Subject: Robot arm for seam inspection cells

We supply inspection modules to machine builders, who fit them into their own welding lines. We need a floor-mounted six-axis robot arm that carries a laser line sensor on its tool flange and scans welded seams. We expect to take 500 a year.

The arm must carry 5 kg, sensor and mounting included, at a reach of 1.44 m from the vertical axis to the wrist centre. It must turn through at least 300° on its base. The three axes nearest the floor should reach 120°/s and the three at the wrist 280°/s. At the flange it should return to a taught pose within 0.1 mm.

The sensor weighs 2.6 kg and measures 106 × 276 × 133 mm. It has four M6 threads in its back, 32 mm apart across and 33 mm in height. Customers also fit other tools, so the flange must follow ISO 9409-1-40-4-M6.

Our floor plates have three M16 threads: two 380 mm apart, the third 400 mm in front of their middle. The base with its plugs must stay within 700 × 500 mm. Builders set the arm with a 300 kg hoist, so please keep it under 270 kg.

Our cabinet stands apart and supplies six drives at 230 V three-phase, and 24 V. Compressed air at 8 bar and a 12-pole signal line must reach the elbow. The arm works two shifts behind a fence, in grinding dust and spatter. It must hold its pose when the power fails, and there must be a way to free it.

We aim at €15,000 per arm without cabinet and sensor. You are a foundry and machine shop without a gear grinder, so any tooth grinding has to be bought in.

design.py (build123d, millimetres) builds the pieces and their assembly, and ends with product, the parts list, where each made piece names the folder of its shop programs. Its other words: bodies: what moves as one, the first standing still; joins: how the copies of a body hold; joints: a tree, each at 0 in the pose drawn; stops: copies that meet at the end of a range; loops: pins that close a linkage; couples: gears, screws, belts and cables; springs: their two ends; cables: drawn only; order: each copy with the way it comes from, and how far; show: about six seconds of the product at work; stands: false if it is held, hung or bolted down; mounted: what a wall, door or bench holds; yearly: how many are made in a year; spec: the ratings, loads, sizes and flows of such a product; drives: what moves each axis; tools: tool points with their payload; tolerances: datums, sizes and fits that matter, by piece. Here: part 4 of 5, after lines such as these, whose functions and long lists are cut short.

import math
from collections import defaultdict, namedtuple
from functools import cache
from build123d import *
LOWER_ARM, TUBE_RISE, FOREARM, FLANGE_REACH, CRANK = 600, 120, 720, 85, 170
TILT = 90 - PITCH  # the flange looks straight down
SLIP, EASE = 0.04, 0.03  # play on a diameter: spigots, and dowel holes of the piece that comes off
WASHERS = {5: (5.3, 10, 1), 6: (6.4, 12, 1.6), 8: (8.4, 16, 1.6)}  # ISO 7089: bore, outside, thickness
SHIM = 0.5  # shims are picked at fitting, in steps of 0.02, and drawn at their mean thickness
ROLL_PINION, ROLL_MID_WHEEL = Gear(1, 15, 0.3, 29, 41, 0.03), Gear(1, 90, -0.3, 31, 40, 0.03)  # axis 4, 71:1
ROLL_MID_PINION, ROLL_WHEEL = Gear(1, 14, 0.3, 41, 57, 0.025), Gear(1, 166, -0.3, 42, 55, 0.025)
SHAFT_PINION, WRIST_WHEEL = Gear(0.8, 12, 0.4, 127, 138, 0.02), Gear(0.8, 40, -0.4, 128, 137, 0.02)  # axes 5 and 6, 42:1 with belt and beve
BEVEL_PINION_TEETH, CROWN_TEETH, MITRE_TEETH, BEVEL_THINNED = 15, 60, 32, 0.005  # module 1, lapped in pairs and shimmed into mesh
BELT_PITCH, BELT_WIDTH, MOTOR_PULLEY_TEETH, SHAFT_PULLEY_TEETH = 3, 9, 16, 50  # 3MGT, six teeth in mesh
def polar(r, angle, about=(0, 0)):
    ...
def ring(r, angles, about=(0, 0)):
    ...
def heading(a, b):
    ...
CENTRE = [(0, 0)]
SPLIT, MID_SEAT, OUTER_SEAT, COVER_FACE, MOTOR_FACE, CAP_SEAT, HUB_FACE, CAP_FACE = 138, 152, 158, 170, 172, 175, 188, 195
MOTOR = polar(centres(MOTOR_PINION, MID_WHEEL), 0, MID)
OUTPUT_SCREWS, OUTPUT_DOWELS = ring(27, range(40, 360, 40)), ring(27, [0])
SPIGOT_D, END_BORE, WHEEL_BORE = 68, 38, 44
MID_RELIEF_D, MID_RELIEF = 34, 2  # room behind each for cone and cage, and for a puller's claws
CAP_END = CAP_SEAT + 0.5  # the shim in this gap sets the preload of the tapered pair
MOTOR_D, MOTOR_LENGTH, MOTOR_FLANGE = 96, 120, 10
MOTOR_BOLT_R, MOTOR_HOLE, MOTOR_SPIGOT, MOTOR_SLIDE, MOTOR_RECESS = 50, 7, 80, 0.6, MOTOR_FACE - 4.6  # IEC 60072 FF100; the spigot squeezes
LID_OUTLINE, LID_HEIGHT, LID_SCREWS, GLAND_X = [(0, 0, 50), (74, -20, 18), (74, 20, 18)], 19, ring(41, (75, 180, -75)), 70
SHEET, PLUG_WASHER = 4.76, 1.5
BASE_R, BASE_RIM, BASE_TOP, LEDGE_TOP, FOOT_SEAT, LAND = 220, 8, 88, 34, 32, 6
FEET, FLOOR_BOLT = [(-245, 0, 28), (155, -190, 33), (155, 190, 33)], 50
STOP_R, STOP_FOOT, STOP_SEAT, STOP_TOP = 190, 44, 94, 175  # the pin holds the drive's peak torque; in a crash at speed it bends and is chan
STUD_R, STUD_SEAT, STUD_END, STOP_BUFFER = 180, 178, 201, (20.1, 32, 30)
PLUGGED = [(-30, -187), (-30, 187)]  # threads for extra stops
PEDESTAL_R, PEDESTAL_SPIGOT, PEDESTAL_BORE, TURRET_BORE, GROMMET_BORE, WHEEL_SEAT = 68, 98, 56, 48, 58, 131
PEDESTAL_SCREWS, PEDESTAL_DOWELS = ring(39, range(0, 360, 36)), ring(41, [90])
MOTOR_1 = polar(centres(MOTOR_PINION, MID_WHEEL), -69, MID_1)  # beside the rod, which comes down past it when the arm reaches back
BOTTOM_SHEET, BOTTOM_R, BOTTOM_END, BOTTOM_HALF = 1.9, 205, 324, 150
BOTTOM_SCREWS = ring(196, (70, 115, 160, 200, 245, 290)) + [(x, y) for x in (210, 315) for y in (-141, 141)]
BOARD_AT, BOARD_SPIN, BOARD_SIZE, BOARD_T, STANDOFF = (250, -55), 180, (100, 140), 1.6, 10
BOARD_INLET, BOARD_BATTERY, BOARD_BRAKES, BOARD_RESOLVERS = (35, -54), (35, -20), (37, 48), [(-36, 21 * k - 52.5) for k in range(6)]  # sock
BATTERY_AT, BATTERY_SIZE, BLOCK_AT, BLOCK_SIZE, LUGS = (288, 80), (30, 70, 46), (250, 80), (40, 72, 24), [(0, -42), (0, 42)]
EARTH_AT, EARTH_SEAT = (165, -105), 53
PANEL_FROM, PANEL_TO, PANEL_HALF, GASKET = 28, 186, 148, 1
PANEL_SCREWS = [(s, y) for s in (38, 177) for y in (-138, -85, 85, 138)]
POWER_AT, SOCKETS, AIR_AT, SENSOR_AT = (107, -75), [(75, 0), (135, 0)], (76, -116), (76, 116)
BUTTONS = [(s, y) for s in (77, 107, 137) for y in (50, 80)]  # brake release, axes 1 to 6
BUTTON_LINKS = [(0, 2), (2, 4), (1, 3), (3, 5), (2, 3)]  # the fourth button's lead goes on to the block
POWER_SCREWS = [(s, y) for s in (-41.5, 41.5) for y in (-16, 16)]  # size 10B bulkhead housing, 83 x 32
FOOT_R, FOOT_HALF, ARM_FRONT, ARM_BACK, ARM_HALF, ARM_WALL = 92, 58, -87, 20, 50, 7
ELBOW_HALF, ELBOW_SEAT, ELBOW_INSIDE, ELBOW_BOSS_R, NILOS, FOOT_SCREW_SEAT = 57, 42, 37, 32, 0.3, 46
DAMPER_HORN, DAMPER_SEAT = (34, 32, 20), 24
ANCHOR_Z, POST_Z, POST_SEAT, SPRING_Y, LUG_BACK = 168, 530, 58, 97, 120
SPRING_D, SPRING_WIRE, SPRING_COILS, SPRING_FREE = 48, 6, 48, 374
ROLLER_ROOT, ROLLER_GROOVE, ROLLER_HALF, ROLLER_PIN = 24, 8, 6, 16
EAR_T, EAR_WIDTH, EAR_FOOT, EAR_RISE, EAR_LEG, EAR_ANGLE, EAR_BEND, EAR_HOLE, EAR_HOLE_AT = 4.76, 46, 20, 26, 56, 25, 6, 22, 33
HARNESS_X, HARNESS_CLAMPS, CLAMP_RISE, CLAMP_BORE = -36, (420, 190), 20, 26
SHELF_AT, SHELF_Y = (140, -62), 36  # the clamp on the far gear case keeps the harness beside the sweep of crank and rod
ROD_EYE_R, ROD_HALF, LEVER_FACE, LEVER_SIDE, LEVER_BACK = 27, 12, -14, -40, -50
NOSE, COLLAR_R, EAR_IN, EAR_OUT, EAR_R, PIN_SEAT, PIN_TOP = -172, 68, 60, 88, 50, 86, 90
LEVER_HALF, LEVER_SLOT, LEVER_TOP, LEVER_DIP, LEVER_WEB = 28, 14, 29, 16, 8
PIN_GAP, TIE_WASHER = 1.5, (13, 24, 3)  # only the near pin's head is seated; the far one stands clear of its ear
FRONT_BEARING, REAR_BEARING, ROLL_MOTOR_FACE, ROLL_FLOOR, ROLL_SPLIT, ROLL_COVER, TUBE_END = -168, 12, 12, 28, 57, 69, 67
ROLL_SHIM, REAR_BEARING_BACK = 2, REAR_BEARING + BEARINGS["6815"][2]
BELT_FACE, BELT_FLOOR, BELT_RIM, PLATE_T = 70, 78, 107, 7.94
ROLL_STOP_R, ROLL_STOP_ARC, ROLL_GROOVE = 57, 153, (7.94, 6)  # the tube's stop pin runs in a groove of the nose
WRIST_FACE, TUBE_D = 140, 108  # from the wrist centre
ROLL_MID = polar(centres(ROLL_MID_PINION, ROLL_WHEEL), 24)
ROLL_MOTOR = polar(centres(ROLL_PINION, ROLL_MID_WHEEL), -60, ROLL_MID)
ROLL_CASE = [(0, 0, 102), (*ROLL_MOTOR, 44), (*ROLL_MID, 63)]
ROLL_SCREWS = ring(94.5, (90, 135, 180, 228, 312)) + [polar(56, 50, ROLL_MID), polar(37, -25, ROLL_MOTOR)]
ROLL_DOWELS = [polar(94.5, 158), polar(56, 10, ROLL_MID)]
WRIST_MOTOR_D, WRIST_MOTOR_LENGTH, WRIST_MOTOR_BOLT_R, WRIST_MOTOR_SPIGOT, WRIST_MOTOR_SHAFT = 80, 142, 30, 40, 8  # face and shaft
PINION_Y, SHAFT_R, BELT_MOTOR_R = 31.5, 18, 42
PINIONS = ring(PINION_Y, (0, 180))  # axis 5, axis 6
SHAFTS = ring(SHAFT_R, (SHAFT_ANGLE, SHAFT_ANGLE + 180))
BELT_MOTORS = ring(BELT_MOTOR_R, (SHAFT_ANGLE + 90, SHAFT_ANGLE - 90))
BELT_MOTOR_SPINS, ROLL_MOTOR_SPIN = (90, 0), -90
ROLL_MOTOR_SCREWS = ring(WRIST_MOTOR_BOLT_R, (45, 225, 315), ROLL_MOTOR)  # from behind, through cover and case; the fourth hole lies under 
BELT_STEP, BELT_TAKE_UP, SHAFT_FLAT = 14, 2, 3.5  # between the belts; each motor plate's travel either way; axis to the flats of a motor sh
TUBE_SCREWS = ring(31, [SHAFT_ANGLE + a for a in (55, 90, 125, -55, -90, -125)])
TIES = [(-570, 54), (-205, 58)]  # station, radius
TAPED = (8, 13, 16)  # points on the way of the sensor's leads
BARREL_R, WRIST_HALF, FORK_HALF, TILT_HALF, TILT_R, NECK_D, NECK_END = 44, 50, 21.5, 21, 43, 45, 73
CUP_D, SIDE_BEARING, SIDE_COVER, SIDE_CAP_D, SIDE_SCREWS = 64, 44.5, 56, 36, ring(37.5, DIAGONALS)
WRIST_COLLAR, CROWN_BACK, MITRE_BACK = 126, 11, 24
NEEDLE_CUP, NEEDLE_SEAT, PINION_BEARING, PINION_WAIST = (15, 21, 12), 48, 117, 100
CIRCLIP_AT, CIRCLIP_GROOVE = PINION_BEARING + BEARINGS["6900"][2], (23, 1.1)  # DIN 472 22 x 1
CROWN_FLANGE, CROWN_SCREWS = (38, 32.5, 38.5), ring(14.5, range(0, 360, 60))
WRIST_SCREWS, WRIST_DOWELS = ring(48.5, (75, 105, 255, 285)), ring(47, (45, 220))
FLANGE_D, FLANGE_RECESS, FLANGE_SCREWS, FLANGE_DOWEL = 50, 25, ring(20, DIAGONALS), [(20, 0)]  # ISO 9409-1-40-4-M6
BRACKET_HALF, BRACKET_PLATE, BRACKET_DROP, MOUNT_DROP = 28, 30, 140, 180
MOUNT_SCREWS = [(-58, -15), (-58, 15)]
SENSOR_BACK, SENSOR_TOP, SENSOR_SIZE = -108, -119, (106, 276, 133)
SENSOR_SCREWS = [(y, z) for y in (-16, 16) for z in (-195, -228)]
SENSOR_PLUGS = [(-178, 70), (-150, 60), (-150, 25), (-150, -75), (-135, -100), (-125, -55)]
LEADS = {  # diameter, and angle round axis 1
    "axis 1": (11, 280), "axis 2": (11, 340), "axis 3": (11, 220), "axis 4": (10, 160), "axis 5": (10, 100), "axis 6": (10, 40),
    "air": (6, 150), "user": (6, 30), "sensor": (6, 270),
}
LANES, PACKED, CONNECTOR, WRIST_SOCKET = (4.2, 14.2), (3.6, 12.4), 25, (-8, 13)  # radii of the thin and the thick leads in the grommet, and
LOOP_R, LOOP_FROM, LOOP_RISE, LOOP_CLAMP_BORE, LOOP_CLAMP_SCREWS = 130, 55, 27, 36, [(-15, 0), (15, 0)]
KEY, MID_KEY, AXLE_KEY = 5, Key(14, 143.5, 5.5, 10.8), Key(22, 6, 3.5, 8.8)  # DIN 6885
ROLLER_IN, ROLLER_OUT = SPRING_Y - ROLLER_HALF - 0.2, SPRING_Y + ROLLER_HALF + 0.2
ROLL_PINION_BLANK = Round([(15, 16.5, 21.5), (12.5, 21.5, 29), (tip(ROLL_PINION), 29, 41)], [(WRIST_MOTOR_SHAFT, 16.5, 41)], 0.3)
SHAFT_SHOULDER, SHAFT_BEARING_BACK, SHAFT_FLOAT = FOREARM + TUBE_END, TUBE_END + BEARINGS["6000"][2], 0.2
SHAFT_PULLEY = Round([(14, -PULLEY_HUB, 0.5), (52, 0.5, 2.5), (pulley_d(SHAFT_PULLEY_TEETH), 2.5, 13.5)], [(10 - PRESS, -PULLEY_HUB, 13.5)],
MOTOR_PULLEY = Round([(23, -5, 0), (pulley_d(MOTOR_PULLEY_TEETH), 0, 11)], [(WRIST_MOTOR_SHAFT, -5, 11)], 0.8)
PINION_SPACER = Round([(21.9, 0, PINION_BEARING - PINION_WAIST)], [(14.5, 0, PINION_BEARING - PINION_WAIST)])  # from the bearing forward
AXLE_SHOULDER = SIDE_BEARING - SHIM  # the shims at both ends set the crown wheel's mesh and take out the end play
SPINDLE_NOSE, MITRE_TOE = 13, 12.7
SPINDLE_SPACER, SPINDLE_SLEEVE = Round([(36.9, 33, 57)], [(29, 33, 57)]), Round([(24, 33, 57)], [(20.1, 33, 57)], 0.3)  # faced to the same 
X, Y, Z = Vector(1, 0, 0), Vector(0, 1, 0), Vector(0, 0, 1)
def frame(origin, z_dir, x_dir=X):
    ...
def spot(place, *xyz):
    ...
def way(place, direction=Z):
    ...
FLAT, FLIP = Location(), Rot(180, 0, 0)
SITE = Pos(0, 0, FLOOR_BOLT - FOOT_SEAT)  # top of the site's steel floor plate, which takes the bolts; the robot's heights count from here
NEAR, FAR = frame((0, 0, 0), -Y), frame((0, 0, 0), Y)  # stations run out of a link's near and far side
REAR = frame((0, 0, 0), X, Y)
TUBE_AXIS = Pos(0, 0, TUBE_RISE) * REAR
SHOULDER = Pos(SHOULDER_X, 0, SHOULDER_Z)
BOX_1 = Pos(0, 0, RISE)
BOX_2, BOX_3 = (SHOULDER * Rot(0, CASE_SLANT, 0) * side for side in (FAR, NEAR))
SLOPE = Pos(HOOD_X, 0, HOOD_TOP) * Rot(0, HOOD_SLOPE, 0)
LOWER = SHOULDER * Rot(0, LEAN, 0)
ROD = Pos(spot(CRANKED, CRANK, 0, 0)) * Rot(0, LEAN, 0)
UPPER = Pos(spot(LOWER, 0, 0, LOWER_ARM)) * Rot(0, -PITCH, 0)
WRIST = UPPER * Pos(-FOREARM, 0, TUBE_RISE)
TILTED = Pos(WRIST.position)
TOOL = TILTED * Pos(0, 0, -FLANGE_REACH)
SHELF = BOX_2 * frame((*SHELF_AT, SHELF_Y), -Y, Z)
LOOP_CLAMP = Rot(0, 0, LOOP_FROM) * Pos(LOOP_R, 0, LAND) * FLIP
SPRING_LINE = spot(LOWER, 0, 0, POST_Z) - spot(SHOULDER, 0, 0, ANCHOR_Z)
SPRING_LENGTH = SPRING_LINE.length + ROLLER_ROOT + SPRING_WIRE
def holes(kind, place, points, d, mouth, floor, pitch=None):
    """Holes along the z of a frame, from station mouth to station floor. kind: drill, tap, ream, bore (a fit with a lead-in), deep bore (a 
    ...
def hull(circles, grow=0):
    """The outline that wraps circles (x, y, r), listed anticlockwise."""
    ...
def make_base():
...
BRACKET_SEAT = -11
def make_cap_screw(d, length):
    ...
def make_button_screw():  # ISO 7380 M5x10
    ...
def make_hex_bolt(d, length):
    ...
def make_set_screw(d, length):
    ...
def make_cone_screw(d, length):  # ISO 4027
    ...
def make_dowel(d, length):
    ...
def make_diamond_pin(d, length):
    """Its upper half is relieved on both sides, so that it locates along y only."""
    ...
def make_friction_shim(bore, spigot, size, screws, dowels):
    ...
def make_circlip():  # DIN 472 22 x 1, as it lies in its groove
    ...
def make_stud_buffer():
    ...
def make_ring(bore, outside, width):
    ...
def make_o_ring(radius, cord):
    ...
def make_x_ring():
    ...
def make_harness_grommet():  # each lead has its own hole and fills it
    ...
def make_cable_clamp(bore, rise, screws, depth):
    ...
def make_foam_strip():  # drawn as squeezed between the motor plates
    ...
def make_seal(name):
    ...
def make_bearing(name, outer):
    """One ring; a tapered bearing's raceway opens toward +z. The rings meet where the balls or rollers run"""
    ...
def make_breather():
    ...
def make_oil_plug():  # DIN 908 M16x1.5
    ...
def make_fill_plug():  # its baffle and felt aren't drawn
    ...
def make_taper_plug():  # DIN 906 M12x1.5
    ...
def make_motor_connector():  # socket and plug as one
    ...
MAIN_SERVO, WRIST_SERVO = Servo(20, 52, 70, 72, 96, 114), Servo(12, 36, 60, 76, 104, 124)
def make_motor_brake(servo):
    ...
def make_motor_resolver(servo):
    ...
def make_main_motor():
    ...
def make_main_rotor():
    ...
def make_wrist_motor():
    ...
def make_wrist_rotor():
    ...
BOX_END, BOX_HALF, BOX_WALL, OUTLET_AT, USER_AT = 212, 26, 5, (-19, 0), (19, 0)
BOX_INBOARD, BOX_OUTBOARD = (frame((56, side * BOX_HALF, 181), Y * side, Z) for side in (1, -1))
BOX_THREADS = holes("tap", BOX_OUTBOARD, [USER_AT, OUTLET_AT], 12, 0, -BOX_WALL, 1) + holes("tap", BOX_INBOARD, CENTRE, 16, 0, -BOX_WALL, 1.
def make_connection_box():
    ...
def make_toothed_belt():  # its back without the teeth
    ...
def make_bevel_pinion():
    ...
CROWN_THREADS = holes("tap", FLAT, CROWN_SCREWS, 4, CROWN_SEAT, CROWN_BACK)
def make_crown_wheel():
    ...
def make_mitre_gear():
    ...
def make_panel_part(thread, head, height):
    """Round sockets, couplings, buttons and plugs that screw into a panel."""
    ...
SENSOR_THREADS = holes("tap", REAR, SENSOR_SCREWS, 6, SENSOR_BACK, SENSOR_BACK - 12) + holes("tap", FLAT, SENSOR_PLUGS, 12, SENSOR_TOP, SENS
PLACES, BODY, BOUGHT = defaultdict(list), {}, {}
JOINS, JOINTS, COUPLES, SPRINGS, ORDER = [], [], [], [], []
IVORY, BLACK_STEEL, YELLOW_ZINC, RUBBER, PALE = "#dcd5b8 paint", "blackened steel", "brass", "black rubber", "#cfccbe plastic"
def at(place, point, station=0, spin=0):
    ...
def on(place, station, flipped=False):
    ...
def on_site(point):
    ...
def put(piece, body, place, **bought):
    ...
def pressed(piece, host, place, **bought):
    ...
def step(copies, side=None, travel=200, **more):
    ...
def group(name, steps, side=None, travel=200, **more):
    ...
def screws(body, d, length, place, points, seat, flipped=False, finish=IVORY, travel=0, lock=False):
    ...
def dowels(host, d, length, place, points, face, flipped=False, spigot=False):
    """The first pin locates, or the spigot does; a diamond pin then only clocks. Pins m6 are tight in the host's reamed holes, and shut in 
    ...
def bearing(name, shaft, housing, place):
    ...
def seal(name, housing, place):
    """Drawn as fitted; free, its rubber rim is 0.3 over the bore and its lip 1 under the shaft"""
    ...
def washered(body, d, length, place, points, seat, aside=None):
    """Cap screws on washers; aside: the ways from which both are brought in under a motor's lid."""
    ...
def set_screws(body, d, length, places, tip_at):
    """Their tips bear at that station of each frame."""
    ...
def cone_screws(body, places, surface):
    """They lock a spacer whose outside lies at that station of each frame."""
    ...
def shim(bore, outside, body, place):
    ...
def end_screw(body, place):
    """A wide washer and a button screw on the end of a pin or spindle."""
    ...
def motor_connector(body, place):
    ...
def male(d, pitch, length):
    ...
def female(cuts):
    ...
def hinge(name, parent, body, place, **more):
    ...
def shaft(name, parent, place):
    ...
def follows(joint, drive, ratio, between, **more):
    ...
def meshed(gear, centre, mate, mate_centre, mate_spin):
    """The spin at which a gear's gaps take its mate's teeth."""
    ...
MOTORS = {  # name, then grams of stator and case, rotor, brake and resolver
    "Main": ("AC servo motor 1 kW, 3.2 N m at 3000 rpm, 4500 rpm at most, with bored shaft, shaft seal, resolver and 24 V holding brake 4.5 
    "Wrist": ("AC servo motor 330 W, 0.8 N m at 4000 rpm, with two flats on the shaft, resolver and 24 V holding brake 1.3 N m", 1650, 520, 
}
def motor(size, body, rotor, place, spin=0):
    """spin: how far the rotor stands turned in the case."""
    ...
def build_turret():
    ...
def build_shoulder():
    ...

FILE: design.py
def roll_steps(tube_axis):
    """Axis 4: tube, gears and motor go into the elbow housing."""
    back = way(tube_axis)
    hinge("elbow", "lower arm", "upper arm", UPPER * NEAR)
    hinge("axis 4", "upper arm", "forearm", on(tube_axis, -75), range=[-150, 150])
    housing, forearm = put("Elbow housing", "upper arm", UPPER), put("Forearm tube", "forearm", tube_axis)
    cover, wheel = put("Gear cover", "upper arm", tube_axis), pressed("Roll wheel", forearm, tube_axis)
    flange = at(tube_axis, ROLL_MOTOR, ROLL_MOTOR_FACE, ROLL_MOTOR_SPIN) * FLIP
    middle, rotor = shaft("axis 4 intermediate", "upper arm", at(tube_axis, ROLL_MID, 42)), shaft("axis 4 rotor", "upper arm", at(tube_axis, ROLL_MOTOR))
    spin = meshed(ROLL_MID_PINION, ROLL_MID, ROLL_WHEEL, (0, 0), 0)
    mid_shaft = put("Roll shaft", middle, at(tube_axis, ROLL_MID, 0, spin))
    mid_wheel = pressed("Roll intermediate wheel", mid_shaft, at(tube_axis, ROLL_MID, 0, spin))
    pinion_spin = meshed(ROLL_PINION, ROLL_MOTOR, ROLL_MID_WHEEL, ROLL_MID, spin)
    hub = at(tube_axis, ROLL_MOTOR, 0, pinion_spin)
    unit = motor("Wrist", "upper arm", rotor, flange, ROLL_MOTOR_SPIN - pinion_spin)
    # This motor's terminal box also ends the user's signals and air; its lid and grommets aren't drawn
    unit.append(put("Connection box", "upper arm", flange, bought=MOTORS["Wrist"][0], material="aluminium A380", finish=IVORY, grams=220, threads=female(BOX_THREADS)))
    pinion = put("Roll pinion", rotor, hub)
    follows(middle, "axis 4", -ROLL_WHEEL.teeth / ROLL_MID_PINION.teeth, [mid_shaft, wheel])
    follows(rotor, middle, -ROLL_MID_WHEEL.teeth / ROLL_PINION.teeth, [pinion, mid_wheel])
    return [
        step(housing),
        step(bearing("6816", forearm, housing, on(tube_axis, FRONT_BEARING)), -back),
        *group("tube", [step(forearm), step(pressed("Shaft guide", forearm, on(tube_axis, TUBE_FACE)), -back, 30), dowels(forearm, 6, 16, tube_axis, [(ROLL_STOP_R, 0)], NOSE - 3)], -back, 300),
        step(bearing("6815", forearm, housing, on(tube_axis, REAR_BEARING)), back),
        step(put("Roll shim", "forearm", on(tube_axis, REAR_BEARING_BACK), bought="ground shim ring 75 x 81, 1 to 3 thick as the preload asks", material="steel", grams=11), back),
        step(shim(20, 26, "upper arm", at(tube_axis, ROLL_MID, 20 - SHIM)), back),
        step(bearing("6000", mid_shaft, housing, at(tube_axis, ROLL_MID, 20)), back),
        *group("axis 4 intermediate", [step(mid_shaft), step(mid_wheel, -back, 40)], back),
        step(wheel, back),
        dowels(housing, 5, 12, tube_axis, ROLL_DOWELS, ROLL_SPLIT),
        *group("gear cover", [
            step(cover),
            step(seal("82x100x8", cover, on(tube_axis, 66, True)), -back),
            step(bearing("6000", mid_shaft, cover, at(tube_axis, ROLL_MID, ROLL_SPLIT)), -back)], path=[list(back * 18), list(way(UPPER) * 250)]),
        screws("upper arm", 5, 16, tube_axis, ROLL_SCREWS, ROLL_SCREW_SEAT),
        *group("axis 4 motor", [
            step(unit),
            step(pinion, back, 40),
            *set_screws(rotor, 3, 4, [hub * place for place in hub_screws(ROLL_PINION_BLANK)], SHAFT_FLAT),
            motor_connector("upper arm", flange * BOX_INBOARD),
            air_coupling("upper arm", flange * BOX_OUTBOARD, OUTLET_AT),
            user_socket("upper arm", flange * BOX_OUTBOARD, USER_AT)], -back, 60),
        screws("upper arm", 4, 60, tube_axis, ROLL_MOTOR_SCREWS, ROLL_MOTOR_SEAT),
    ]


WRIST_AXES = ("axis 5", "axis 6")
PINION_SPINS = ((180 + TILT * CROWN_TEETH) / BEVEL_PINION_TEETH, 180 + 180 / BEVEL_PINION_TEETH)


def belt_steps(tube_axis):
    """The drive of axes 5 and 6, which turns with the tube. Each motor comes off with its plate; the belts then lift off the open ends of the pulleys."""
    back, housing = way(tube_axis), put("Belt housing", "forearm", tube_axis)
    bearing_steps, shaft_steps, pulley_steps, motor_steps = [], [], [], []
    for k, axis in enumerate(WRIST_AXES):
        long_shaft, rotor = shaft(f"{axis} shaft", "forearm", at(tube_axis, SHAFTS[k], -250)), shaft(f"{axis} rotor", "forearm", at(tube_axis, BELT_MOTORS[k], PLATE_TOP))
        drive = put("Drive shaft", long_shaft, at(tube_axis, SHAFTS[k], -FOREARM, meshed(SHAFT_PINION, SHAFTS[k], WRIST_WHEEL, PINIONS[k], PINION_SPINS[k])))
        seat = at(tube_axis, BELT_MOTORS[k], PLATE_TOP, BELT_MOTOR_SPINS[k])
        unit = motor("Wrist", "forearm", rotor, seat, -BELT_MOTOR_SPINS[k])
        level, side = on(tube_axis, BELT_FLOOR + k * BELT_STEP), tube_axis * Rot(0, 0, 180 * k)
        _, low, high = SHAFT_PULLEY.outer[-1]
        hub = at(level, BELT_MOTORS[k], high) * FLIP
        large, small = pressed("Shaft pulley", drive, at(level, SHAFTS[k])), put("Motor pulley", rotor, hub)
        belt = put("Toothed belt", "forearm", at(level, SHAFTS[k], low + 1, heading(SHAFTS[k], BELT_MOTORS[k])), bought="toothed belt 195-3MGT-9", material="rubber CR", finish=RUBBER, grams=7)
        follows(rotor, long_shaft, SHAFT_PULLEY_TEETH / MOTOR_PULLEY_TEETH, [small, large], belt=belt)
        bearing_steps.append(step(bearing("6000", drive, housing, at(tube_axis, SHAFTS[k], TUBE_END)), -back))
        shaft_steps.append(step(drive, -back, 750))
        if k:
            pulley_steps.append(step(put("Pulley spacer", long_shaft, at(tube_axis, SHAFTS[k], SHAFT_BEARING_BACK)), back))
        pulley_steps += [step(large, back), step(belt, back)]
        motor_steps += [
            *group(f"{axis} motor", [
                step(unit),
                motor_connector("forearm", at(seat, WRIST_SOCKET, WRIST_MOTOR_LENGTH)),
                step(small, -back, 40),
                *set_screws(rotor, 3, 4, [hub * place for place in hub_screws(MOTOR_PULLEY)], SHAFT_FLAT),
                step(put("Motor plate", "forearm", side), -back, 60),
                screws("forearm", 4, 12, tube_axis, wrist_motor_bolts(BELT_MOTORS[k]), PLATE_SEAT, True, BLACK_STEEL)], back),
            *washered("forearm", 5, 20, side, PLATE_SLOTS, PLATE_TOP, [way(side, Vector(p).normalized()) for p in PLATE_SLOTS]),
        ]
    strip = put("Foam strip", "forearm", tube_axis * Rot(0, 0, PLATE_SLIDE), bought="self-adhesive EPDM foam strip 8 x 8", material="rubber EPDM", finish=RUBBER, grams=1)
    JOINS.append([strip, "Motor plate-1", "glue"])
    motor_steps.insert(len(motor_steps) // 2, step(strip, back))
    plugs = [step(pressed("Peephole plug", housing, on(tube_axis * place, PEEP_WALL - 6), bought="push-in blanking plug 8", material="rubber NBR", finish=PALE, grams=0.5), way(tube_axis * place), 12) for place in PEEPHOLES]
    return [*group("belt housing", [step(housing), *bearing_steps], back), screws("forearm", 5, 16, tube_axis, TUBE_SCREWS, BELT_SCREW_SEAT), *shaft_steps, *pulley_steps, *motor_steps, *plugs]


def crown_screws(body, place):
    return screws(body, 4, 10, place, CROWN_SCREWS, CROWN_FLANGE[1], True, BLACK_STEEL, lock=True)


def wrist_steps():
    rear, back = WRIST * REAR, way(WRIST, X)
    hinge("axis 5", "forearm", "tilt", WRIST * NEAR, range=[-115 - TILT, 115 - TILT])
    hinge("axis 6", "tilt", "flange", on(TILTED * FLIP, 45), range=[-300, 300], after={f"axis {k}": 0 for k in (2, 3, 5)})
    idler = shaft("axis 6 idler", "tilt", on(WRIST * NEAR, 27))
    housing, tilt = put("Wrist housing", "forearm", WRIST), put("Tilt body", "tilt", TILTED)
    keyed = TILTED * FAR * Rot(0, 0, -90)
    axle, sleeve = pressed("Tilt axle", tilt, keyed), put("Idler sleeve", idler, WRIST * NEAR)
    down = TILTED * FLIP
    flange = put("Tool flange", "flange", down)
    mitre = {"bought": "hardened and lapped mitre gear, module 1, 32 teeth", "material": "case-hardening steel 16MnCr5", "grams": 25}
    crown = {"bought": "hardened and lapped bevel ring gear, module 1, 60 teeth", "material": "case-hardening steel 16MnCr5", "grams": 80, "threads": female(CROWN_THREADS)}
    mitres = pressed("Mitre gear", flange, at(down, (0, 0), 0, 180 / MITRE_TEETH), **mitre), pressed("Mitre gear", sleeve, TILTED * NEAR, **mitre)
    crowns = pressed("Crown wheel", axle, on(keyed, PINION_Y), **crown), put("Crown wheel", shaft("axis 6 crown", "forearm", on(WRIST * NEAR, 40)), on(WRIST * NEAR, PINION_Y), **crown)
    follows(idler, "axis 6", -1, [mitres[1], mitres[0]])
    cup = {"bought": "drawn cup needle roller bearing HK1512, 15 x 21 x 12", "material": "bearing steel 100Cr6", "grams": 11}
    circlip = {"bought": "internal circlip DIN 472 22 x 1", "material": "spring steel", "finish": BLACK_STEEL, "grams": 1, "flexible": True}
    steps = [step(housing)]
    for k, (axis, side) in enumerate(zip(WRIST_AXES, (FAR, NEAR))):
        place = at(rear, PINIONS[k], 0, PINION_SPINS[k])
        body = shaft(f"{axis} pinion", "forearm", on(place, 87))
        pinion = put("Bevel pinion", body, place, bought="hardened and lapped bevel pinion shaft, module 1, 15 teeth, shank ground to 15 h5", material="case-hardening steel 16MnCr5", grams=135)
        wheel = pressed("Wrist wheel", pinion, place)
        follows(body, ("axis 5", "axis 6 crown")[k], (1, -1)[k] * CROWN_TEETH / BEVEL_PINION_TEETH, [pinion, crowns[k]])
        follows(f"{axis} shaft", body, -WRIST_WHEEL.teeth / SHAFT_PINION.teeth, [f"Drive shaft-{k + 1}", wheel])
        steps += [
            step(bearing("688", f"Drive shaft-{k + 1}", housing, at(rear, SHAFTS[k], 121)), back),
            *group(f"{axis} pinion", [step(pinion), step(pressed("Needle cup", housing, on(place, NEEDLE_SEAT), **cup), back)], back),  # a tube over the shank drives the cup home
            step(put("Pinion spacer", "forearm", on(place, PINION_BEARING, True)), back),
            step(shim(10, 14, body, on(place, PINION_BEARING - SHIM)), back),
            step(bearing("6900", pinion, housing, on(place, PINION_BEARING)), back),
            step(put("Circlip", "forearm", on(place, CIRCLIP_AT), **circlip), back, 30),
            *cone_screws("forearm", [at(WRIST * side, (SET_SCREW_X, 0))], PINION_Y + PINION_SPACER.outer[0][0] / 2),
            step(wheel, back),  # an anvil in the side bore backs the pinion's head
        ]
    washers = [put("Thrust washer", "tilt", on(WRIST * NEAR, z), bought="hardened thrust washer 12 x 17, 0.8 to 1.2 thick as mesh and end play ask", material="bearing steel 100Cr6", grams=1) for z in (10, AXLE_SHOULDER - 1)]
    cages = [put("Needle cage", idler, on(WRIST * NEAR, z), bought="needle roller bearing cage K12x15x10", material="bearing steel 100Cr6", grams=3) for z in (11.5, 22, 32.5)]
    steps += [
        *group("tilt body", [
            step(tilt),
            *group("spindle", [
                step(flange),
                step(seal("25x37x5", tilt, on(down, 72, True)), Z),
                step(bearing("6904", flange, tilt, on(down, 57)), Z),
                step(put("Spindle sleeve", "flange", down), Z),
                step(put("Spindle spacer", "tilt", down), Z),
                step(bearing("6904", flange, tilt, on(down, MITRE_BACK)), Z),
                step(shim(18, 24, "flange", on(down, MITRE_BACK - SHIM)), Z),
                step(mitres[0], Z),
                *end_screw("flange", on(down, MITRE_TOE, True))], -Z),
            *(step(put("X-ring", "tilt", on(WRIST * side, TILT_HALF - 0.4), bought="X-ring 67.95 x 2.62", material="rubber NBR", finish=RUBBER, grams=2), way(side), 20) for side in (NEAR, FAR)),  # stretched into its groove
            *cone_screws("tilt", [TILTED * place for place in NECK_SCREWS], SPINDLE_SPACER.outer[0][0] / 2)], -back),
        *group("axle", [
            step(axle),
            step(put("Axle key", "tilt", keyed, bought="parallel key DIN 6885 A 5x5x22", material="steel C45", grams=4), Z, 20),
            step(crowns[0], Y),
            crown_screws("tilt", keyed)], Y),
        step(washers[0], -Y),
        *group("idler", [
            step(sleeve),
            step(crowns[1], -Y),
            crown_screws("axis 6 crown", WRIST * NEAR),
            step(shim(18, 24, idler, on(WRIST * NEAR, MITRE_BACK - SHIM)), Y),
            step(mitres[1], Y),
            *(step(cage, -Y) for cage in cages)], -Y),
        step(washers[1], -Y),
    ]
    for side in (WRIST * NEAR, WRIST * FAR):
        out, cover = way(side), put("Wrist side cover", "forearm", side)
        steps += [
            step(shim(10, 14, "tilt", on(side, AXLE_SHOULDER)), out),
            *group(f"{cover} with bearing", [step(cover), step(bearing("6000", axle, cover, on(side, SIDE_BEARING)), -out)], out),
            screws("forearm", 3, 8, side, SIDE_SCREWS, SIDE_SCREW_SEAT),
            step(pressed("End cap", cover, on(side, 54), bought="sealing end cap 36 x 2.5", material="rubber NBR", finish=RUBBER, grams=5), out, 20),
        ]
    return steps + [dowels(housing, 5, 28, rear, WRIST_DOWELS, WRIST_FACE)]  # they enter before the gears and journals do


def build_upper_arm():
    tube_axis = UPPER * TUBE_AXIS
    steps = roll_steps(tube_axis) + belt_steps(tube_axis)
    steps += group("wrist", wrist_steps(), -way(tube_axis))
    for pair, up in ((WRIST_SCREWS[:2], 60), (WRIST_SCREWS[2:], -60)):  # laid into the recesses; the driver comes straight over the tilt body
        steps.append(step(screws("forearm", 6, 25, WRIST * REAR, pair, WRIST_COLLAR, True)["put"], path=[list(way(tube_axis) * -27), list(way(WRIST) * up)]))
    ORDER.extend(group("upper arm", steps, way(LOWER), 300))


def roller(body, place, side):
    copy = put("Spring roller", body, on(place, SPRING_Y))
    bush = pressed("Roller bush", copy, on(place, SPRING_Y - ROLLER_HALF), bought="PTFE-lined wrapped bush 16 x 18 x 12", material="bronze", grams=5)
    return group(f"{copy} with bush", [step(copy), step(bush, side, 20)], side, 20)


def build_linkage():
    rod = put("Parallel rod", shaft("rod", "crank", ROD * NEAR), ROD)
    eyes = [at(ROD * NEAR, eye) for eye in ROD_EYES]
    pins = [pressed("Rod pin", "Crank-1", eyes[0]), pressed("Fork pin", "Elbow housing-1", eyes[1])]
    swing = {"at": on_site(ROD.position), "axis": list(Y), "angle": 12}  # the rod goes on the crank's pin, and is swung up into the fork
    ORDER.extend([
        step(pins[0], Y, 40),
        step(put("Rod washer", "crank", on(eyes[0], ROD_HALF + 0.5), bought="acetal thrust washer 24 x 42 x 1.5", material="POM", finish=PALE, grams=2), Y, 25),  # it keeps the rod from rolling
        *group("rod", [step(rod), *(step(bearing("GE20", pin, rod, on(eye, -8)), Y) for pin, eye in zip(pins, eyes))], turn=swing, path=[list(Y * 25), list(X * 400)]),
        step(pins[1], -Y, 70),
        step(put("Fork sleeve", "upper arm", eyes[1] * FLIP), Y, 30),
    ])
    for body, end in (("crank", on(eyes[0], -LEVER_BACK)), ("crank", on(eyes[0], -8, True)), ("upper arm", on(eyes[1], -LEVER_HALF - 1, True))):
        washer = put("Pin washer", body, end, bought="thick washer DIN 6340 8.4 x 23 x 4", material="steel", finish=IVORY, grams=11)
        ORDER.extend([step(washer, way(end), 20), screws(body, 8, 20, end, CENTRE, 4, lock=True)])
    for side in (NEAR, FAR):
        out, low, high = way(side), SHOULDER * Pos(0, 0, ANCHOR_Z) * side, LOWER * Pos(0, 0, POST_Z) * side
        up = SPRING_LINE.normalized()
        start = spot(low, 0, 0, SPRING_Y) - up * (ROLLER_ROOT + SPRING_WIRE) / 2
        spring = put("Balance spring", "frame", frame(start, up, Y.cross(up)))
        SPRINGS.append({"copy": spring, "from": ["frame", on_site(start)], "to": ["lower arm", on_site(start + up * SPRING_LENGTH)]})
        ORDER.extend([
            *group(f"{spring} anchor", [step(put("Spring anchor", "frame", low)), *roller("frame", low, -out), *end_screw("frame", on(low, ROLLER_IN, True))], -out, 25),
            step(put("Lifting ear", "frame", frame(spot(low, 0, 0, SPLIT), out, Z.cross(out))), out),
            screws("frame", 10, 25, low, CENTRE, SPLIT + EAR_T, lock=True),
            step(put("Spring post", "lower arm", high), out),
            *roller("lower arm", high, out),
            step(put("Post washer", "lower arm", on(high, ROLLER_OUT), bought="thick washer DIN 7349 10.5 x 25 x 4", material="steel", finish="zinc steel", grams=12), out),
            screws("lower arm", 10, 65, high, CENTRE, ROLLER_OUT + 4),
            step(spring, out, 25),
        ])


def build_elbow():
    """The elbow's seals and greased bearings go into the lower arm before the upper arm goes on; the pins follow it into the warmed ears.
    The tie bolt, at 50 N m, clamps pins and spacer into one axle."""
    sides = UPPER * NEAR, UPPER * FAR
    pins = [pressed("Elbow pin", "Elbow housing-1", side) for side in sides]
    for pin, side in zip(pins, sides):
        nilos = put("Nilos ring", "upper arm", on(side, ELBOW_HALF), bought="Nilos sealing ring 32005 XAV", material="steel", finish="zinc steel", grams=3)
        ORDER[-2:-2] = [step(part, way(side)) for part in (seal("25x32x4", "Lower arm-1", on(side, ELBOW_INSIDE)), bearing("32005", pin, "Lower arm-1", on(side, ELBOW_SEAT)), nilos)]
    washers = [put("Tie washer", "upper arm", on(side, PIN_TOP), bought="hardened washer EN 14399-6 13 x 24 x 3", material="steel", finish=YELLOW_ZINC, grams=7) for side in sides]
    ORDER.extend([
        step(pins[0], -Y),
        step(washers[0], -Y, 20),
        step(put("Tie bolt", "upper arm", on(sides[0], PIN_TOP + TIE_WASHER[2]), bought="ISO4017 M12x200", material="steel", finish=YELLOW_ZINC), -Y, 220),
        step(put("Elbow spacer", "upper arm", sides[0]), Y),
        step(pins[1], Y),
        step(washers[1], Y, 30),
        step(put("Tie nut", "upper arm", on(sides[1], PIN_TOP + TIE_WASHER[2]), bought="ISO4032 M12", material="steel", finish=YELLOW_ZINC), Y, 30),
    ])


def panel_parts(piece, body, place, points, thread, bought, finish, grams):
    return step([put(piece, body, at(place, p), bought=bought, material="brass", finish=finish, grams=grams, threads=[male(thread, 1, 10)]) for p in points], way(place), 30)


def air_coupling(body, place, point):
    return panel_parts("Air coupling", body, place, [point], 12, "bulkhead air coupling 8 bar", "black plastic", 30)


def user_socket(body, place, point):
    return panel_parts("User socket", body, place, [point], 12, "keyed M12 panel socket, 12 poles", "zinc steel", 15)


def plate_screws(points):
    return step([put("Button screw", "base", at(FLAT, p, LAND - BOTTOM_SHEET) * FLIP, bought="ISO7380 M5x10") for p in points], -Z, 20)


def build_electrics():
    clamp = {"bought": f"rubber-lined hinged cable clamp {LOOP_CLAMP_BORE} with two M5 inserts", "material": "PA6", "finish": "black plastic", "grams": 22, "threads": female(holes("tap", FLAT, LOOP_CLAMP_SCREWS, 5, 0, -10))}
    floor, panel = LAND - BOTTOM_SHEET, on(SLOPE, GASKET + SHEET)
    plate, shelf = put("Bottom plate", "base", Pos(0, 0, floor)), Pos(0, 0, floor + STANDOFF)
    ORDER.extend([
        step(put("Panel gasket", "base", SLOPE), way(panel)),
        *group("connector plate", [
            step(put("Connector plate", "base", on(SLOPE, GASKET))),
            step(put("Power connector", "base", at(panel, POWER_AT), bought="keyed heavy-duty connector size 10B, 42 poles, 400 V 10 A, with hood", material="aluminium A380", finish="#3c3d38 paint", grams=420), way(panel)),
            screws("base", 4, 8, panel, shifted(POWER_SCREWS, POWER_AT), 4, finish=BLACK_STEEL),
            panel_parts("Signal socket", "base", panel, SOCKETS, 20, "keyed round panel socket, 12 poles, 60 V 3 A", "zinc steel", 45),
            air_coupling("base", panel, AIR_AT),
            user_socket("base", panel, SENSOR_AT),
            panel_parts("Brake release button", "base", panel, BUTTONS, 12, "shrouded changeover push button 24 V 5 A, numbered for its axis", "black plastic", 15)], way(panel)),
        screws("base", 6, 16, panel, PANEL_SCREWS, 0),  # board, battery and plugs are changed through this opening
        step(put("Earth terminal", "base", at(FLAT, EARTH_AT, EARTH_SEAT) * FLIP, bought="toothed ring terminal M5, 2.5 mm2", material="copper", finish="zinc steel", grams=0.5), -Z, 30),
        screws("base", 5, 12, FLAT, [EARTH_AT], EARTH_SEAT - 1, True),
        *group("bottom plate", [
            step(plate),
            step([pressed("Standoff", plate, at(FLAT, p, floor), bought=f"STANDOFF M3x{STANDOFF}") for p in STANDOFFS], -Z, 20),
            step(put("Measurement board", "base", at(shelf, BOARD_AT, 0, BOARD_SPIN)), Z),
            step(put("Backup battery", "base", at(shelf, BATTERY_AT), bought="primary lithium battery pack 10.8 V 5.2 Ah with fuse, protection, thermistor and keyed plug", material="ABS", finish="black plastic", grams=140), Z),
            step(put("Harness connector block", "base", at(shelf, BLOCK_AT), bought="keyed plug-in terminal block, 72 poles, 400 V 10 A", material="PA6-GF30 V0", finish="grey plastic", grams=140), Z),
            screws("base", 3, 8, shelf, STANDOFF_SCREWS, BOARD_T),
            step(put("Loop clamp", "base", LOOP_CLAMP, **clamp), Z),
            plate_screws(LOOP_SCREWS)], -Z),
        plate_screws(BOTTOM_SCREWS),
        step([put("Blanking screw", "base", at(FLAT, p, STOP_SEAT), bought="ISO4017 M16x20", finish=BLACK_STEEL) for p in PLUGGED], Z, 30),
        step([put("Floor bolt", "base", at(FLAT, p, FOOT_SEAT), bought=f"ISO4762 M16x{FLOOR_BOLT}", finish=BLACK_STEEL) for p in FEET], Z, 160),
    ])

def build_tool():
    bracket = put("Sensor bracket", "flange", TOOL)
    sensor = put("Vision sensor", "flange", TOOL, bought="laser line 3D vision sensor 24 V 12 W", material="aluminium 6061-T6", finish="#1430b0 paint", grams=2600, threads=female(SENSOR_THREADS))
    ORDER.extend([
        *group("bracket", [step(bracket), step(put("Centring ring", "flange", TOOL), Z), dowels(bracket, 6, 12, TOOL, FLANGE_DOWEL, 0)], -Z),
        screws("flange", 6, 20, TOOL, FLANGE_SCREWS, BRACKET_SEAT, True),
        *group("sensor", [
            step(sensor),
            step(put("Sensor mount", "flange", TOOL), X),
            screws("flange", 6, 20, TOOL * REAR, SENSOR_SCREWS, -98),
            panel_parts("Sensor plug", "flange", on(TOOL, SENSOR_TOP), SENSOR_PLUGS, 12, "keyed M12 plug, 8 poles", "black plastic", 18)], -Z),
        screws("flange", 6, 20, TOOL, MOUNT_SCREWS, -BRACKET_DROP - 8, True),
    ])


for build in (build_turret, build_shoulder, build_upper_arm, build_elbow, build_linkage, build_electrics, build_tool):
    build()


# ================================================================ cables
def run(body, place, *points):
    return [[body, on_site(spot(place, *p))] for p in points]


def cable(d, *runs, finish=RUBBER):
    return {"d": d, "finish": finish, "through": [p for points in runs for p in points]}


BLOCK_FACE, BLOCK_TOP, BOARD_TOP = BLOCK_AT[0] - BLOCK_SIZE[0] / 2, LAND - BOTTOM_SHEET + STANDOFF + BLOCK_SIZE[2], 23
BLOCK_LANES = {f"axis {k}": BLOCK_AT[1] - 30 + 12 * n for n, k in enumerate((1, 3, 2, 4, 6, 5))}
BUNDLE = {"axis 4": 175, "axis 5": 90, "axis 6": 5, "air": 240, "user": 300}  # angles in the harness clamps


def riser(name):
    """Through the clamp, round the spiral on the floor of the base, and up through the liner of axis 1."""
    d, angle = LEADS[name]
    (x, y), top = polar(PACKED[d > 6], angle), polar(LANES[d > 6], angle)
    bend, level = LOOP_R / 2, LAND + LOOP_RISE
    spiral = ring(LOOP_R + y, range(75, 271, 15)) + [(bend / 2, -LOOP_R - y)] + ring(bend + y, range(-90, 90, 30), (bend, -bend))
    upward = [(px, y, pz) for px, pz in ring(bend - x, (270, 240, 210, 180), (bend, level + bend))]
    return (
        run("base", LOOP_CLAMP, *((y, along, -LOOP_RISE - x) for along in (22, 0)))
        + run("base", FLAT, *((*p, level + x) for p in spiral), *upward, (x, y, 150), (x, y, 204)) + run("frame", FLAT, *((*top, z) for z in (270, 291, 302)))
    )


def from_block(name):
    lane, (x, y) = BLOCK_LANES[name], polar(PACKED[1], LEADS[name][1])
    return run("base", FLAT, (BLOCK_FACE, lane, 26), (BLOCK_FACE - 35, lane, 26), (140, 84 + 0.3 * (lane - BLOCK_AT[1]) + y, 31 + 1.1 * x)) + riser(name)


def from_panel(point, *on_its_way):
    return run("base", SLOPE, (*point, -4), (*point, -30)) + run("base", FLAT, *on_its_way)


def climb(name):
    """Through the clamp on the frame, over the shoulder axis and up the lower arm."""
    a, b = polar(7.8, BUNDLE[name])
    x, y = polar(LANES[LEADS[name][0] > 6], LEADS[name][1])
    lane = ARM_HALF - ARM_WALL - CLAMP_RISE + b
    return (
        run("frame", FLAT, (x + 6, y + 9, 328), (a + 6, SHELF_Y + b, 366)) + run("frame", SHELF, *((b, along, a - CLAMP_RISE) for along in (-14, 14)), (lane + 5 - SHELF_Y, 55, a - CLAMP_RISE - 12))
        + run("lower arm", LOWER, (a - 10, lane, a - 8), *((a + HARNESS_X, lane, z) for z in (120, *HARNESS_CLAMPS[::-1], 470)))
    )


def resolver_lead(k):
    """The resolver's pairs leave the motor cable at the block, and go to the board in their screen."""
    (x, y), lane = on_board(BOARD_RESOLVERS)[k], BLOCK_LANES[f"axis {k + 1}"]
    return cable(4, run("base", FLAT, (BLOCK_FACE, lane, 34), (BLOCK_FACE - 20 - 4 * k, lane - 14, 44), (240 - 5 * k, y + 12, 50), (x - 10, y, 46), (x, y, BOARD_TOP)))


def motor_cable(name, *runs, finish=RUBBER):
    return cable(LEADS[name][0], from_block(name), *runs, finish=finish)


def main_cable(name, flange, *on_its_way):
    return motor_cable(name, run("frame", FLAT, *on_its_way), run("frame", flange, *((GLAND_X, 0, MOTOR_LENGTH - CONNECTOR - z) for z in (25, 0))), finish=PALE)


def wrist_cable(k, loop):
    end = at(UPPER * TUBE_AXIS, BELT_MOTORS[k], PLATE_TOP + WRIST_MOTOR_LENGTH + CONNECTOR, BELT_MOTOR_SPINS[k])
    lane = LEVER_HALF + 7
    behind_elbow = run("lower arm", LOWER, (-28 + 12 * k, lane - 2, 530 - 9 * k)) + run("upper arm", UPPER, (10, lane, -39 - 12 * k), (70, lane, -12 - 18 * k), (125, lane, 12 - 35 * k), (CRANK, lane, 19 - 38 * k), *loop)
    return motor_cable(WRIST_AXES[k], climb(WRIST_AXES[k]), behind_elbow, run("forearm", end, (*WRIST_SOCKET, 15), (*WRIST_SOCKET, 0)))


def to_box(name, y, point, plug=0):
    """Past the front of the elbow and under the barrel to the connection box on the axis 4 motor. The bow to the near side is the slack that the stretched arm takes up."""
    wall = at(UPPER * TUBE_AXIS, ROLL_MOTOR, ROLL_MOTOR_FACE, ROLL_MOTOR_SPIN) * FLIP * BOX_INBOARD
    across = [(point[0] - 11, 10, 92 + point[0] / 2), (point[0], 9, 62)]
    ends = [(*point, plug)] if plug else [(*point, 14), (*point, -10), (*point, 10 - 2 * BOX_HALF)]
    return climb(name) + run("lower arm", LOWER, (-24, y + 20, 552)) + run("upper arm", UPPER, (-43, y + 6, 27), (-78, y, 52), (-122, y - 4, 49)) + run("upper arm", wall, *across, *ends)


def sensor_lead(k):
    """Outside, tied along the tube, with slack at the elbow and the wrist."""
    s, (x, y) = 7 * (k - 1), SENSOR_PLUGS[2 * k]
    return cable(
        5,
        run("upper arm", UPPER, (63, -84 - s, 48 + s), (52 + s, -118, -10), (10 + s, -136, -55 - s), (-46, -138, -82 - s), (-115, -134, -70 - 1.5 * s), (-158 - 2 * s, -110, -18), (-182 - s, -80, 55)),
        run("forearm", UPPER, (-210, -56 + s / 2, 88 - s), (-240, -62 + s / 3, 94 - s), (-305, -63, 101 - s), (-418, -64, 116 - 2.4 * s), (-510, -61, 114 + s), (-570, -58, 106 + s), (-600, -61, 90 + s), (-650, -66, 42 + s)),
        run("flange", TOOL, (108 + 2.4 * s, -62, -35), (88 + s, -58, -105), (44, -52 + s, -138), (0, -46 + s, -112), (-32, -42 + s / 2, -62 + s), (-66, -40, -5 + s), (-110, y / 2 - 20, 14 + s), (x + 4, y, -22 + s), (x, y, SENSOR_TOP + 50)),
    )


def tape(k):
    """A band round the sensor's three leads, at that point of their way."""
    leads = [sensor_lead(n)["through"] for n in range(3)]
    before, here, after = (Vector(point) for _, point in leads[1][k - 1 : k + 2])
    band = Plane(here - SITE.position, z_dir=after - before)
    low, high = (band.to_local_coords(Vector(lead[k][1]) - SITE.position) for lead in leads[::2])
    rim = hull([(low.X, low.Y, 4.5), (high.X, high.Y, 4.5)]).outer_wire()
    return cable(4, run(leads[1][k][0], band.location, *(rim @ (n % 12 / 12) for n in range(13))), finish="#c0281e plastic")


def patch_lead(a, b):
    (x0, y0), (x1, y1), top = SENSOR_PLUGS[a], SENSOR_PLUGS[b], SENSOR_TOP + 50
    return cable(5, run("flange", TOOL, (x0, y0, top), (x0, y0, top + 25), ((x0 + x1) / 2, (y0 + y1) / 2, top + 62), (x1, y1, top + 25), (x1, y1, top)))


def button_link(a, b):
    """The cores between two neighbouring release buttons, behind the connector plate."""
    a, b = BUTTONS[a], BUTTONS[b]
    start, end = polar(4.5, heading(a, b), a), polar(4.5, heading(b, a), b)
    return cable(3, run("base", SLOPE, (*start, -4), (*start, -10), ((a[0] + b[0]) / 2, (a[1] + b[1]) / 2, -20), (*end, -10), (*end, -4)))


def case_tie():
    """Round the gear cover; it holds the outside lead where that forks into the sensor's three."""
    rim = hull(ROLL_CASE, 1.8).outer_wire()
    points = [rim @ (k % 30 / 30) for k in range(31)]
    return cable(3, run("upper arm", UPPER * TUBE_AXIS, *((*polar(p.length + 13 * (abs(heading((0, 0), tuple(p)) + 139) < 9), heading((0, 0), tuple(p))), 62) for p in points)))


def cables():
    inlet, battery, brakes = on_board([BOARD_INLET, BOARD_BATTERY, BOARD_BRAKES])
    return [
        cable(12, from_panel(POWER_AT, (238, -50, 78), (244, 0, 78), (250, 48, 68), (250, 64, BLOCK_TOP))),
        cable(4, from_panel(BUTTONS[3], (246, 95, 70), (250, 102, BLOCK_TOP))),
        *(button_link(a, b) for a, b in BUTTON_LINKS),
        cable(5, from_panel(SOCKETS[0], (236, 14, 90), (232, 8, 66), (*inlet, 45), (*inlet, BOARD_TOP))),
        cable(3, run("base", FLAT, (BATTERY_AT[0], BATTERY_AT[1] - BATTERY_SIZE[1] / 2, 54), (280, 20, 58), (228, -28, 56), (*battery, 40), (*battery, BOARD_TOP))),
        cable(3, from_panel((POWER_AT[0] - 22, POWER_AT[1]), (238, -78, 86), (212, -88, 66), (EARTH_AT[0] + 22, EARTH_AT[1], 50), (EARTH_AT[0] + 5, EARTH_AT[1], EARTH_SEAT - 1.6)), finish="green plastic"),
        cable(3, run("base", FLAT, (BLOCK_AT[0], BLOCK_AT[1] - BLOCK_SIZE[1] / 2, 30), (BLOCK_AT[0], 20, 32), (244, -50, 32), (230, -88, 38), (*brakes, 36), (*brakes, BOARD_TOP))),
        *(resolver_lead(k) for k in range(6)),
        main_cable("axis 1", at(BOX_1, MOTOR_1, MOTOR_FACE, -90), (16, -26, 330), (38, -58, 330), (62, -84, 302), (98, -122, 300), (122, -132, 318)),
        main_cable("axis 2", at(BOX_2, MOTOR, MOTOR_FACE), (28, 0, 332), (62, 28, 346), (90, 84, 324), (86, 145, 303), (56, 200, 296)),
        main_cable("axis 3", at(BOX_3, MOTOR, MOTOR_FACE), (-6, -20, 328), (16, -52, 346), (72, -86, 338), (86, -140, 320), (56, -200, 298)),
        motor_cable("axis 4", to_box("axis 4", -24, (0, 0), CONNECTOR)),
        wrist_cable(0, [(225, 28, 15), (280, 0, 10), (334, -20, 24), (356, -15, 70), (336, 4, 118)]),
        wrist_cable(1, [(218, 30, -20), (262, 22, -44), (314, 18, -26), (340, -8, 32), (330, -26, 82)]),
        cable(6, from_panel(AIR_AT, (236, -104, 80), (226, -66, 64), (212, -18, 62), (172, 64, 60), (170, 78, 46), (147, 93, 30)), riser("air"), to_box("air", -12, OUTLET_AT), finish="blue plastic"),
        cable(6, from_panel(SOCKETS[1], (243, 1, 68), (220, 4, 66), (186, 69, 59), (143, 88, 42)), riser("user"), to_box("user", -36, USER_AT)),
        *(sensor_lead(k) for k in range(3)), patch_lead(1, 3),
        cable(
            6, from_panel(SENSOR_AT, (236, 102, 80), (213, 83, 48), (174, 85, 32), (149, 78, 28)), riser("sensor"), run("frame", FLAT, (8, -12, 336), (24, -48, 362)), run("frame", SHOULDER, (174, -74, -70), (174, -74, 60)),
            run("rod", ROD, (12, -78, 110), (-56, -106, 385)), run("upper arm", UPPER, (60, -114, -58), (74, -112, -10), (63, -84, 48))),
        *(cable(3, run("forearm", UPPER * TUBE_AXIS, *((*polar(r + 1.6 + 7 * (a in (180, 210)), a), station) for a in range(0, 361, 30)))) for station, r in TIES),
        case_tie(),
        *(tape(k) for k in TAPED),
    ]


def placed(piece, name):
    return [place * piece for place in PLACES[name]]


if __name__ == "__main__":
    assembly = Compound(children=[
        *placed(make_base(), "Base"),  # Base
        *placed(make_frame(), "Frame"),  # Frame
        *placed(make_output_wheel(), "Output wheel"),  # Output wheel
        *placed(make_turret_wheel(), "Turret wheel"),  # Turret wheel
        *placed(make_turret_cover(), "Turret cover"),  # Turret cover
        *placed(make_intermediate_shaft(), "Intermediate shaft"),  # Intermediate shaft
        *placed(make_key(MID_KEY), "Key"),  # Key
        *placed(make_intermediate_wheel(), "Intermediate wheel"),  # Intermediate wheel
        *placed(make_ring(MID_RELIEF_D, 39.8, SHIM), "Shim 34x40"),  # Shim 34x40
        *placed(make_main_motor(), "Main motor stator"),  # Main motor stator
        *placed(make_main_rotor(), "Main motor rotor"),  # Main motor rotor
        *placed(make_motor_brake(MAIN_SERVO), "Main motor brake"),  # Main motor brake
        *placed(make_motor_resolver(MAIN_SERVO), "Main motor resolver"),  # Main motor resolver
        *placed(make_motor_pinion(), "Motor pinion"),  # Motor pinion
        *placed(make_motor_connector(), "Motor connector"),  # Motor connector
        *placed(make_o_ring(MOTOR_SPIGOT / 2 - 1, 2), "Motor O-ring"),  # Motor O-ring
        *placed(make_cap_screw(6, 20), "Cap screw M6x20"),  # Cap screw M6x20
        *placed(make_gland_plate(), "Gland plate"),  # Gland plate
        *placed(make_motor_lid(), "Motor lid"),  # Motor lid
        *placed(make_cap_screw(4, 25), "Cap screw M4x25"),  # Cap screw M4x25
        *placed(make_ring(*STOP_BUFFER), "Stop buffer"),  # Stop buffer
        *placed(make_stop_stud(), "Stop stud"),  # Stop stud
        *placed(make_stop_pin(), "Stop pin"),  # Stop pin
        *placed(make_seal("50x68x8"), "Shaft seal 50x68x8"),  # Shaft seal 50x68x8
        *placed(make_ring(70, 79.8, CAP_END - CAP_SEAT), "Bearing shim"),  # Bearing shim
        *placed(make_bearing("32911", outer=False), "Bearing 32911 inner ring"),  # Bearing 32911 inner ring
        *placed(make_bearing("32911", outer=True), "Bearing 32911 outer ring"),  # Bearing 32911 outer ring
        *placed(make_bearing("30203", outer=False), "Bearing 30203 inner ring"),  # Bearing 30203 inner ring
        *placed(make_bearing("30203", outer=True), "Bearing 30203 outer ring"),  # Bearing 30203 outer ring
        *placed(make_dowel(8, 20), "Dowel 8x20"),  # Dowel 8x20
        *placed(make_diamond_pin(8, 20), "Diamond pin 8x20"),  # Diamond pin 8x20
        *placed(make_friction_shim(END_BORE, SPIGOT_D, 8, OUTPUT_SCREWS, OUTPUT_DOWELS), "Friction shim"),  # Friction shim
        *placed(make_friction_shim(PEDESTAL_BORE, PEDESTAL_SPIGOT, 10, PEDESTAL_SCREWS, PEDESTAL_DOWELS), "Turret friction shim"),  # Turret friction shim
        *placed(make_seal("55x70x8"), "Shaft seal 55x70x8"),  # Shaft seal 55x70x8
        *placed(make_seal("100x120x8"), "Shaft seal 100x120x8"),  # Shaft seal 100x120x8
        *placed(make_bearing("32920", outer=False), "Bearing 32920 inner ring"),  # Bearing 32920 inner ring
        *placed(make_bearing("32920", outer=True), "Bearing 32920 outer ring"),  # Bearing 32920 outer ring
        *placed(make_seal("70x85x8"), "Shaft seal 70x85x8"),  # Shaft seal 70x85x8
        *placed(make_bearing("32914", outer=False), "Bearing 32914 inner ring"),  # Bearing 32914 inner ring
        *placed(make_bearing("32914", outer=True), "Bearing 32914 outer ring"),  # Bearing 32914 outer ring
        *placed(make_cap_screw(8, 35), "Cap screw M8x35"),  # Cap screw M8x35
        *placed(make_ring(16.2, 20, PLUG_WASHER), "Plug washer"),  # Plug washer
        *placed(make_oil_plug(), "Oil plug"),  # Oil plug
        *placed(make_breather(), "Breather"),  # Breather
        *placed(make_cap_screw(10, 40), "Cap screw M10x40"),  # Cap screw M10x40
        *placed(make_harness_liner(), "Harness liner"),  # Harness liner
        *placed(make_harness_grommet(), "Harness grommet"),  # Harness grommet
        *placed(make_lower_arm(), "Lower arm"),  # Lower arm
        *placed(make_crank(), "Crank"),  # Crank
        *placed(make_bearing_carrier(), "Bearing carrier"),  # Bearing carrier
        *placed(make_shoulder_cover(), "Shoulder cover"),  # Shoulder cover
        *placed(make_bearing_cap(), "Bearing cap"),  # Bearing cap
        *placed(make_fill_plug(), "Fill plug"),  # Fill plug
        *placed(make_oil_plug(), "Cover plug"),  # Cover plug
        *placed(make_taper_plug(), "Taper plug"),  # Taper plug
        *placed(make_damper(), "Damper"),  # Damper
        *placed(make_ring(6.2, 8, DAMPER_SEAT - DAMPER_HORN[2]), "Damper sleeve"),  # Damper sleeve
        *placed(make_stud_buffer(), "Stud buffer"),  # Stud buffer
        *placed(make_ring(*WASHERS[6]), "Washer M6"),  # Washer M6
        *placed(make_cable_clamp(CLAMP_BORE, CLAMP_RISE, CENTRE, 8), "Harness clamp"),  # Harness clamp
        *placed(make_cable_clamp(LOOP_CLAMP_BORE, LOOP_RISE, LOOP_CLAMP_SCREWS, 11), "Loop clamp"),  # Loop clamp
        *placed(make_cap_screw(5, 12), "Cap screw M5x12"),  # Cap screw M5x12
        *placed(make_bearing("6816", outer=False), "Bearing 6816 inner ring"),  # Bearing 6816 inner ring
        *placed(make_bearing("6816", outer=True), "Bearing 6816 outer ring"),  # Bearing 6816 outer ring
        *placed(make_ring(*WASHERS[8]), "Washer M8"),  # Washer M8
        *placed(make_cap_screw(8, 30), "Cap screw M8x30"),  # Cap screw M8x30
        *placed(make_draw_washer(), "Draw washer"),  # Draw washer
        *placed(make_hex_bolt(16, 90), "Draw bolt"),  # Draw bolt
        *placed(make_elbow_housing(), "Elbow housing"),  # Elbow housing
        *placed(make_forearm_tube(), "Forearm tube"),  # Forearm tube
        *placed(make_shaft_guide(), "Shaft guide"),  # Shaft guide
        *placed(make_gear_cover(), "Gear cover"),  # Gear cover
        *placed(make_roll_wheel(), "Roll wheel"),  # Roll wheel
        *placed(make_roll_shaft(), "Roll shaft"),  # Roll shaft
        *placed(make_roll_intermediate_wheel(), "Roll intermediate wheel"),  # Roll intermediate wheel
        *placed(make_wrist_motor(), "Wrist motor stator"),  # Wrist motor stator
        *placed(make_wrist_rotor(), "Wrist motor rotor"),  # Wrist motor rotor
        *placed(make_motor_brake(WRIST_SERVO), "Wrist motor brake"),  # Wrist motor brake
        *placed(make_motor_resolver(WRIST_SERVO), "Wrist motor resolver"),  # Wrist motor resolver
        *placed(make_connection_box(), "Connection box"),  # Connection box
        *placed(make_roll_pinion(), "Roll pinion"),  # Roll pinion
        *placed(make_dowel(6, 16), "Dowel 6x16"),  # Dowel 6x16
        *placed(make_bearing("6815", outer=False), "Bearing 6815 inner ring"),  # Bearing 6815 inner ring
        *placed(make_bearing("6815", outer=True), "Bearing 6815 outer ring"),  # Bearing 6815 outer ring
        *placed(make_ring(75.1, 81, ROLL_SHIM), "Roll shim"),  # Roll shim
        *placed(make_bearing("6000", outer=False), "Bearing 6000 inner ring"),  # Bearing 6000 inner ring
        *placed(make_bearing("6000", outer=True), "Bearing 6000 outer ring"),  # Bearing 6000 outer ring
        *placed(make_dowel(5, 12), "Dowel 5x12"),  # Dowel 5x12
        *placed(make_diamond_pin(5, 12), "Diamond pin 5x12"),  # Diamond pin 5x12
        *placed(make_ring(20, 25.8, SHIM), "Shim 20x26"),  # Shim 20x26
        *placed(make_seal("82x100x8"), "Shaft seal 82x100x8"),  # Shaft seal 82x100x8
        *placed(make_cap_screw(5, 16), "Cap screw M5x16"),  # Cap screw M5x16
        *placed(make_set_screw(3, 4), "Set screw M3x4 with thread lock"),  # Set screw M3x4 with thread lock
        *placed(make_panel_part(12, 24, 30), "Air coupling"),  # Air coupling
        *placed(make_panel_part(12, 16, 12), "User socket"),  # User socket
        *placed(make_cap_screw(4, 60), "Cap screw M4x60"),  # Cap screw M4x60
        *placed(make_belt_housing(), "Belt housing"),  # Belt housing
        *placed(make_drive_shaft(), "Drive shaft"),  # Drive shaft
        *placed(make_shaft_pulley(), "Shaft pulley"),  # Shaft pulley
        *placed(make_motor_pulley(), "Motor pulley"),  # Motor pulley
        *placed(make_toothed_belt(), "Toothed belt"),  # Toothed belt
        *placed(make_motor_plate(), "Motor plate"),  # Motor plate
        *placed(make_cap_screw(4, 12), "Cap screw M4x12"),  # Cap screw M4x12
        *placed(make_ring(*WASHERS[5]), "Washer M5"),  # Washer M5
        *placed(make_cap_screw(5, 20), "Cap screw M5x20"),  # Cap screw M5x20
        *placed(make_pulley_spacer(), "Pulley spacer"),  # Pulley spacer
        *placed(make_foam_strip(), "Foam strip"),  # Foam strip
        *placed(make_dowel(PEEP_D + 0.2, 6), "Peephole plug"),  # Peephole plug
        *placed(make_wrist_housing(), "Wrist housing"),  # Wrist housing
        *placed(make_tilt_body(), "Tilt body"),  # Tilt body
        *placed(make_tilt_axle(), "Tilt axle"),  # Tilt axle
        *placed(make_key(AXLE_KEY), "Axle key"),  # Axle key
        *placed(make_ring(10.1, 13.8, SHIM), "Shim 10x14"),  # Shim 10x14
        *placed(make_ring(18.1, 23.8, SHIM), "Shim 18x24"),  # Shim 18x24
        *placed(make_idler_sleeve(), "Idler sleeve"),  # Idler sleeve
        *placed(make_tool_flange(), "Tool flange"),  # Tool flange
        *placed(make_mitre_gear(), "Mitre gear"),  # Mitre gear
        *placed(make_crown_wheel(), "Crown wheel"),  # Crown wheel
        *placed(make_bevel_pinion(), "Bevel pinion"),  # Bevel pinion
        *placed(make_ring(NEEDLE_CUP[0] + EASE, *NEEDLE_CUP[1:]), "Needle cup"),  # Needle cup
        *placed(make_circlip(), "Circlip"),  # Circlip
        *placed(make_wrist_wheel(), "Wrist wheel"),  # Wrist wheel
        *placed(make_bearing("688", outer=False), "Bearing 688 inner ring"),  # Bearing 688 inner ring
        *placed(make_bearing("688", outer=True), "Bearing 688 outer ring"),  # Bearing 688 outer ring
        *placed(make_bearing("6900", outer=False), "Bearing 6900 inner ring"),  # Bearing 6900 inner ring
        *placed(make_bearing("6900", outer=True), "Bearing 6900 outer ring"),  # Bearing 6900 outer ring
        *placed(make_pinion_spacer(), "Pinion spacer"),  # Pinion spacer
        *placed(make_cone_screw(5, 8), "Set screw M5x8 with thread lock"),  # Set screw M5x8 with thread lock
        *placed(make_ring(12.05, 17, 1), "Thrust washer"),  # Thrust washer
        *placed(make_ring(12.03, 15, 10), "Needle cage"),  # Needle cage
        *placed(make_seal("25x37x5"), "Shaft seal 25x37x5"),  # Shaft seal 25x37x5
        *placed(make_bearing("6904", outer=False), "Bearing 6904 inner ring"),  # Bearing 6904 inner ring
        *placed(make_bearing("6904", outer=True), "Bearing 6904 outer ring"),  # Bearing 6904 outer ring
        *placed(make_spindle_spacer(), "Spindle spacer"),  # Spindle spacer
        *placed(make_spindle_sleeve(), "Spindle sleeve"),  # Spindle sleeve
        *placed(make_ring(5.3, 20, 1.5), "End washer"),  # End washer
        *placed(make_button_screw(), "Button screw with thread lock"),  # Button screw with thread lock
        *placed(make_x_ring(), "X-ring"),  # X-ring
        *placed(make_cap_screw(4, 10), "Cap screw M4x10 with thread lock"),  # Cap screw M4x10 with thread lock
        *placed(make_wrist_side_cover(), "Wrist side cover"),  # Wrist side cover
        *placed(make_dowel(5, 28), "Dowel 5x28"),  # Dowel 5x28
        *placed(make_diamond_pin(5, 28), "Diamond pin 5x28"),  # Diamond pin 5x28
        *placed(make_cap_screw(3, 8), "Cap screw M3x8"),  # Cap screw M3x8
        *placed(make_ring(0, SIDE_CAP_D, 2.5), "End cap"),  # End cap
        *placed(make_cap_screw(6, 25), "Cap screw M6x25"),  # Cap screw M6x25
        *placed(make_elbow_pin(), "Elbow pin"),  # Elbow pin
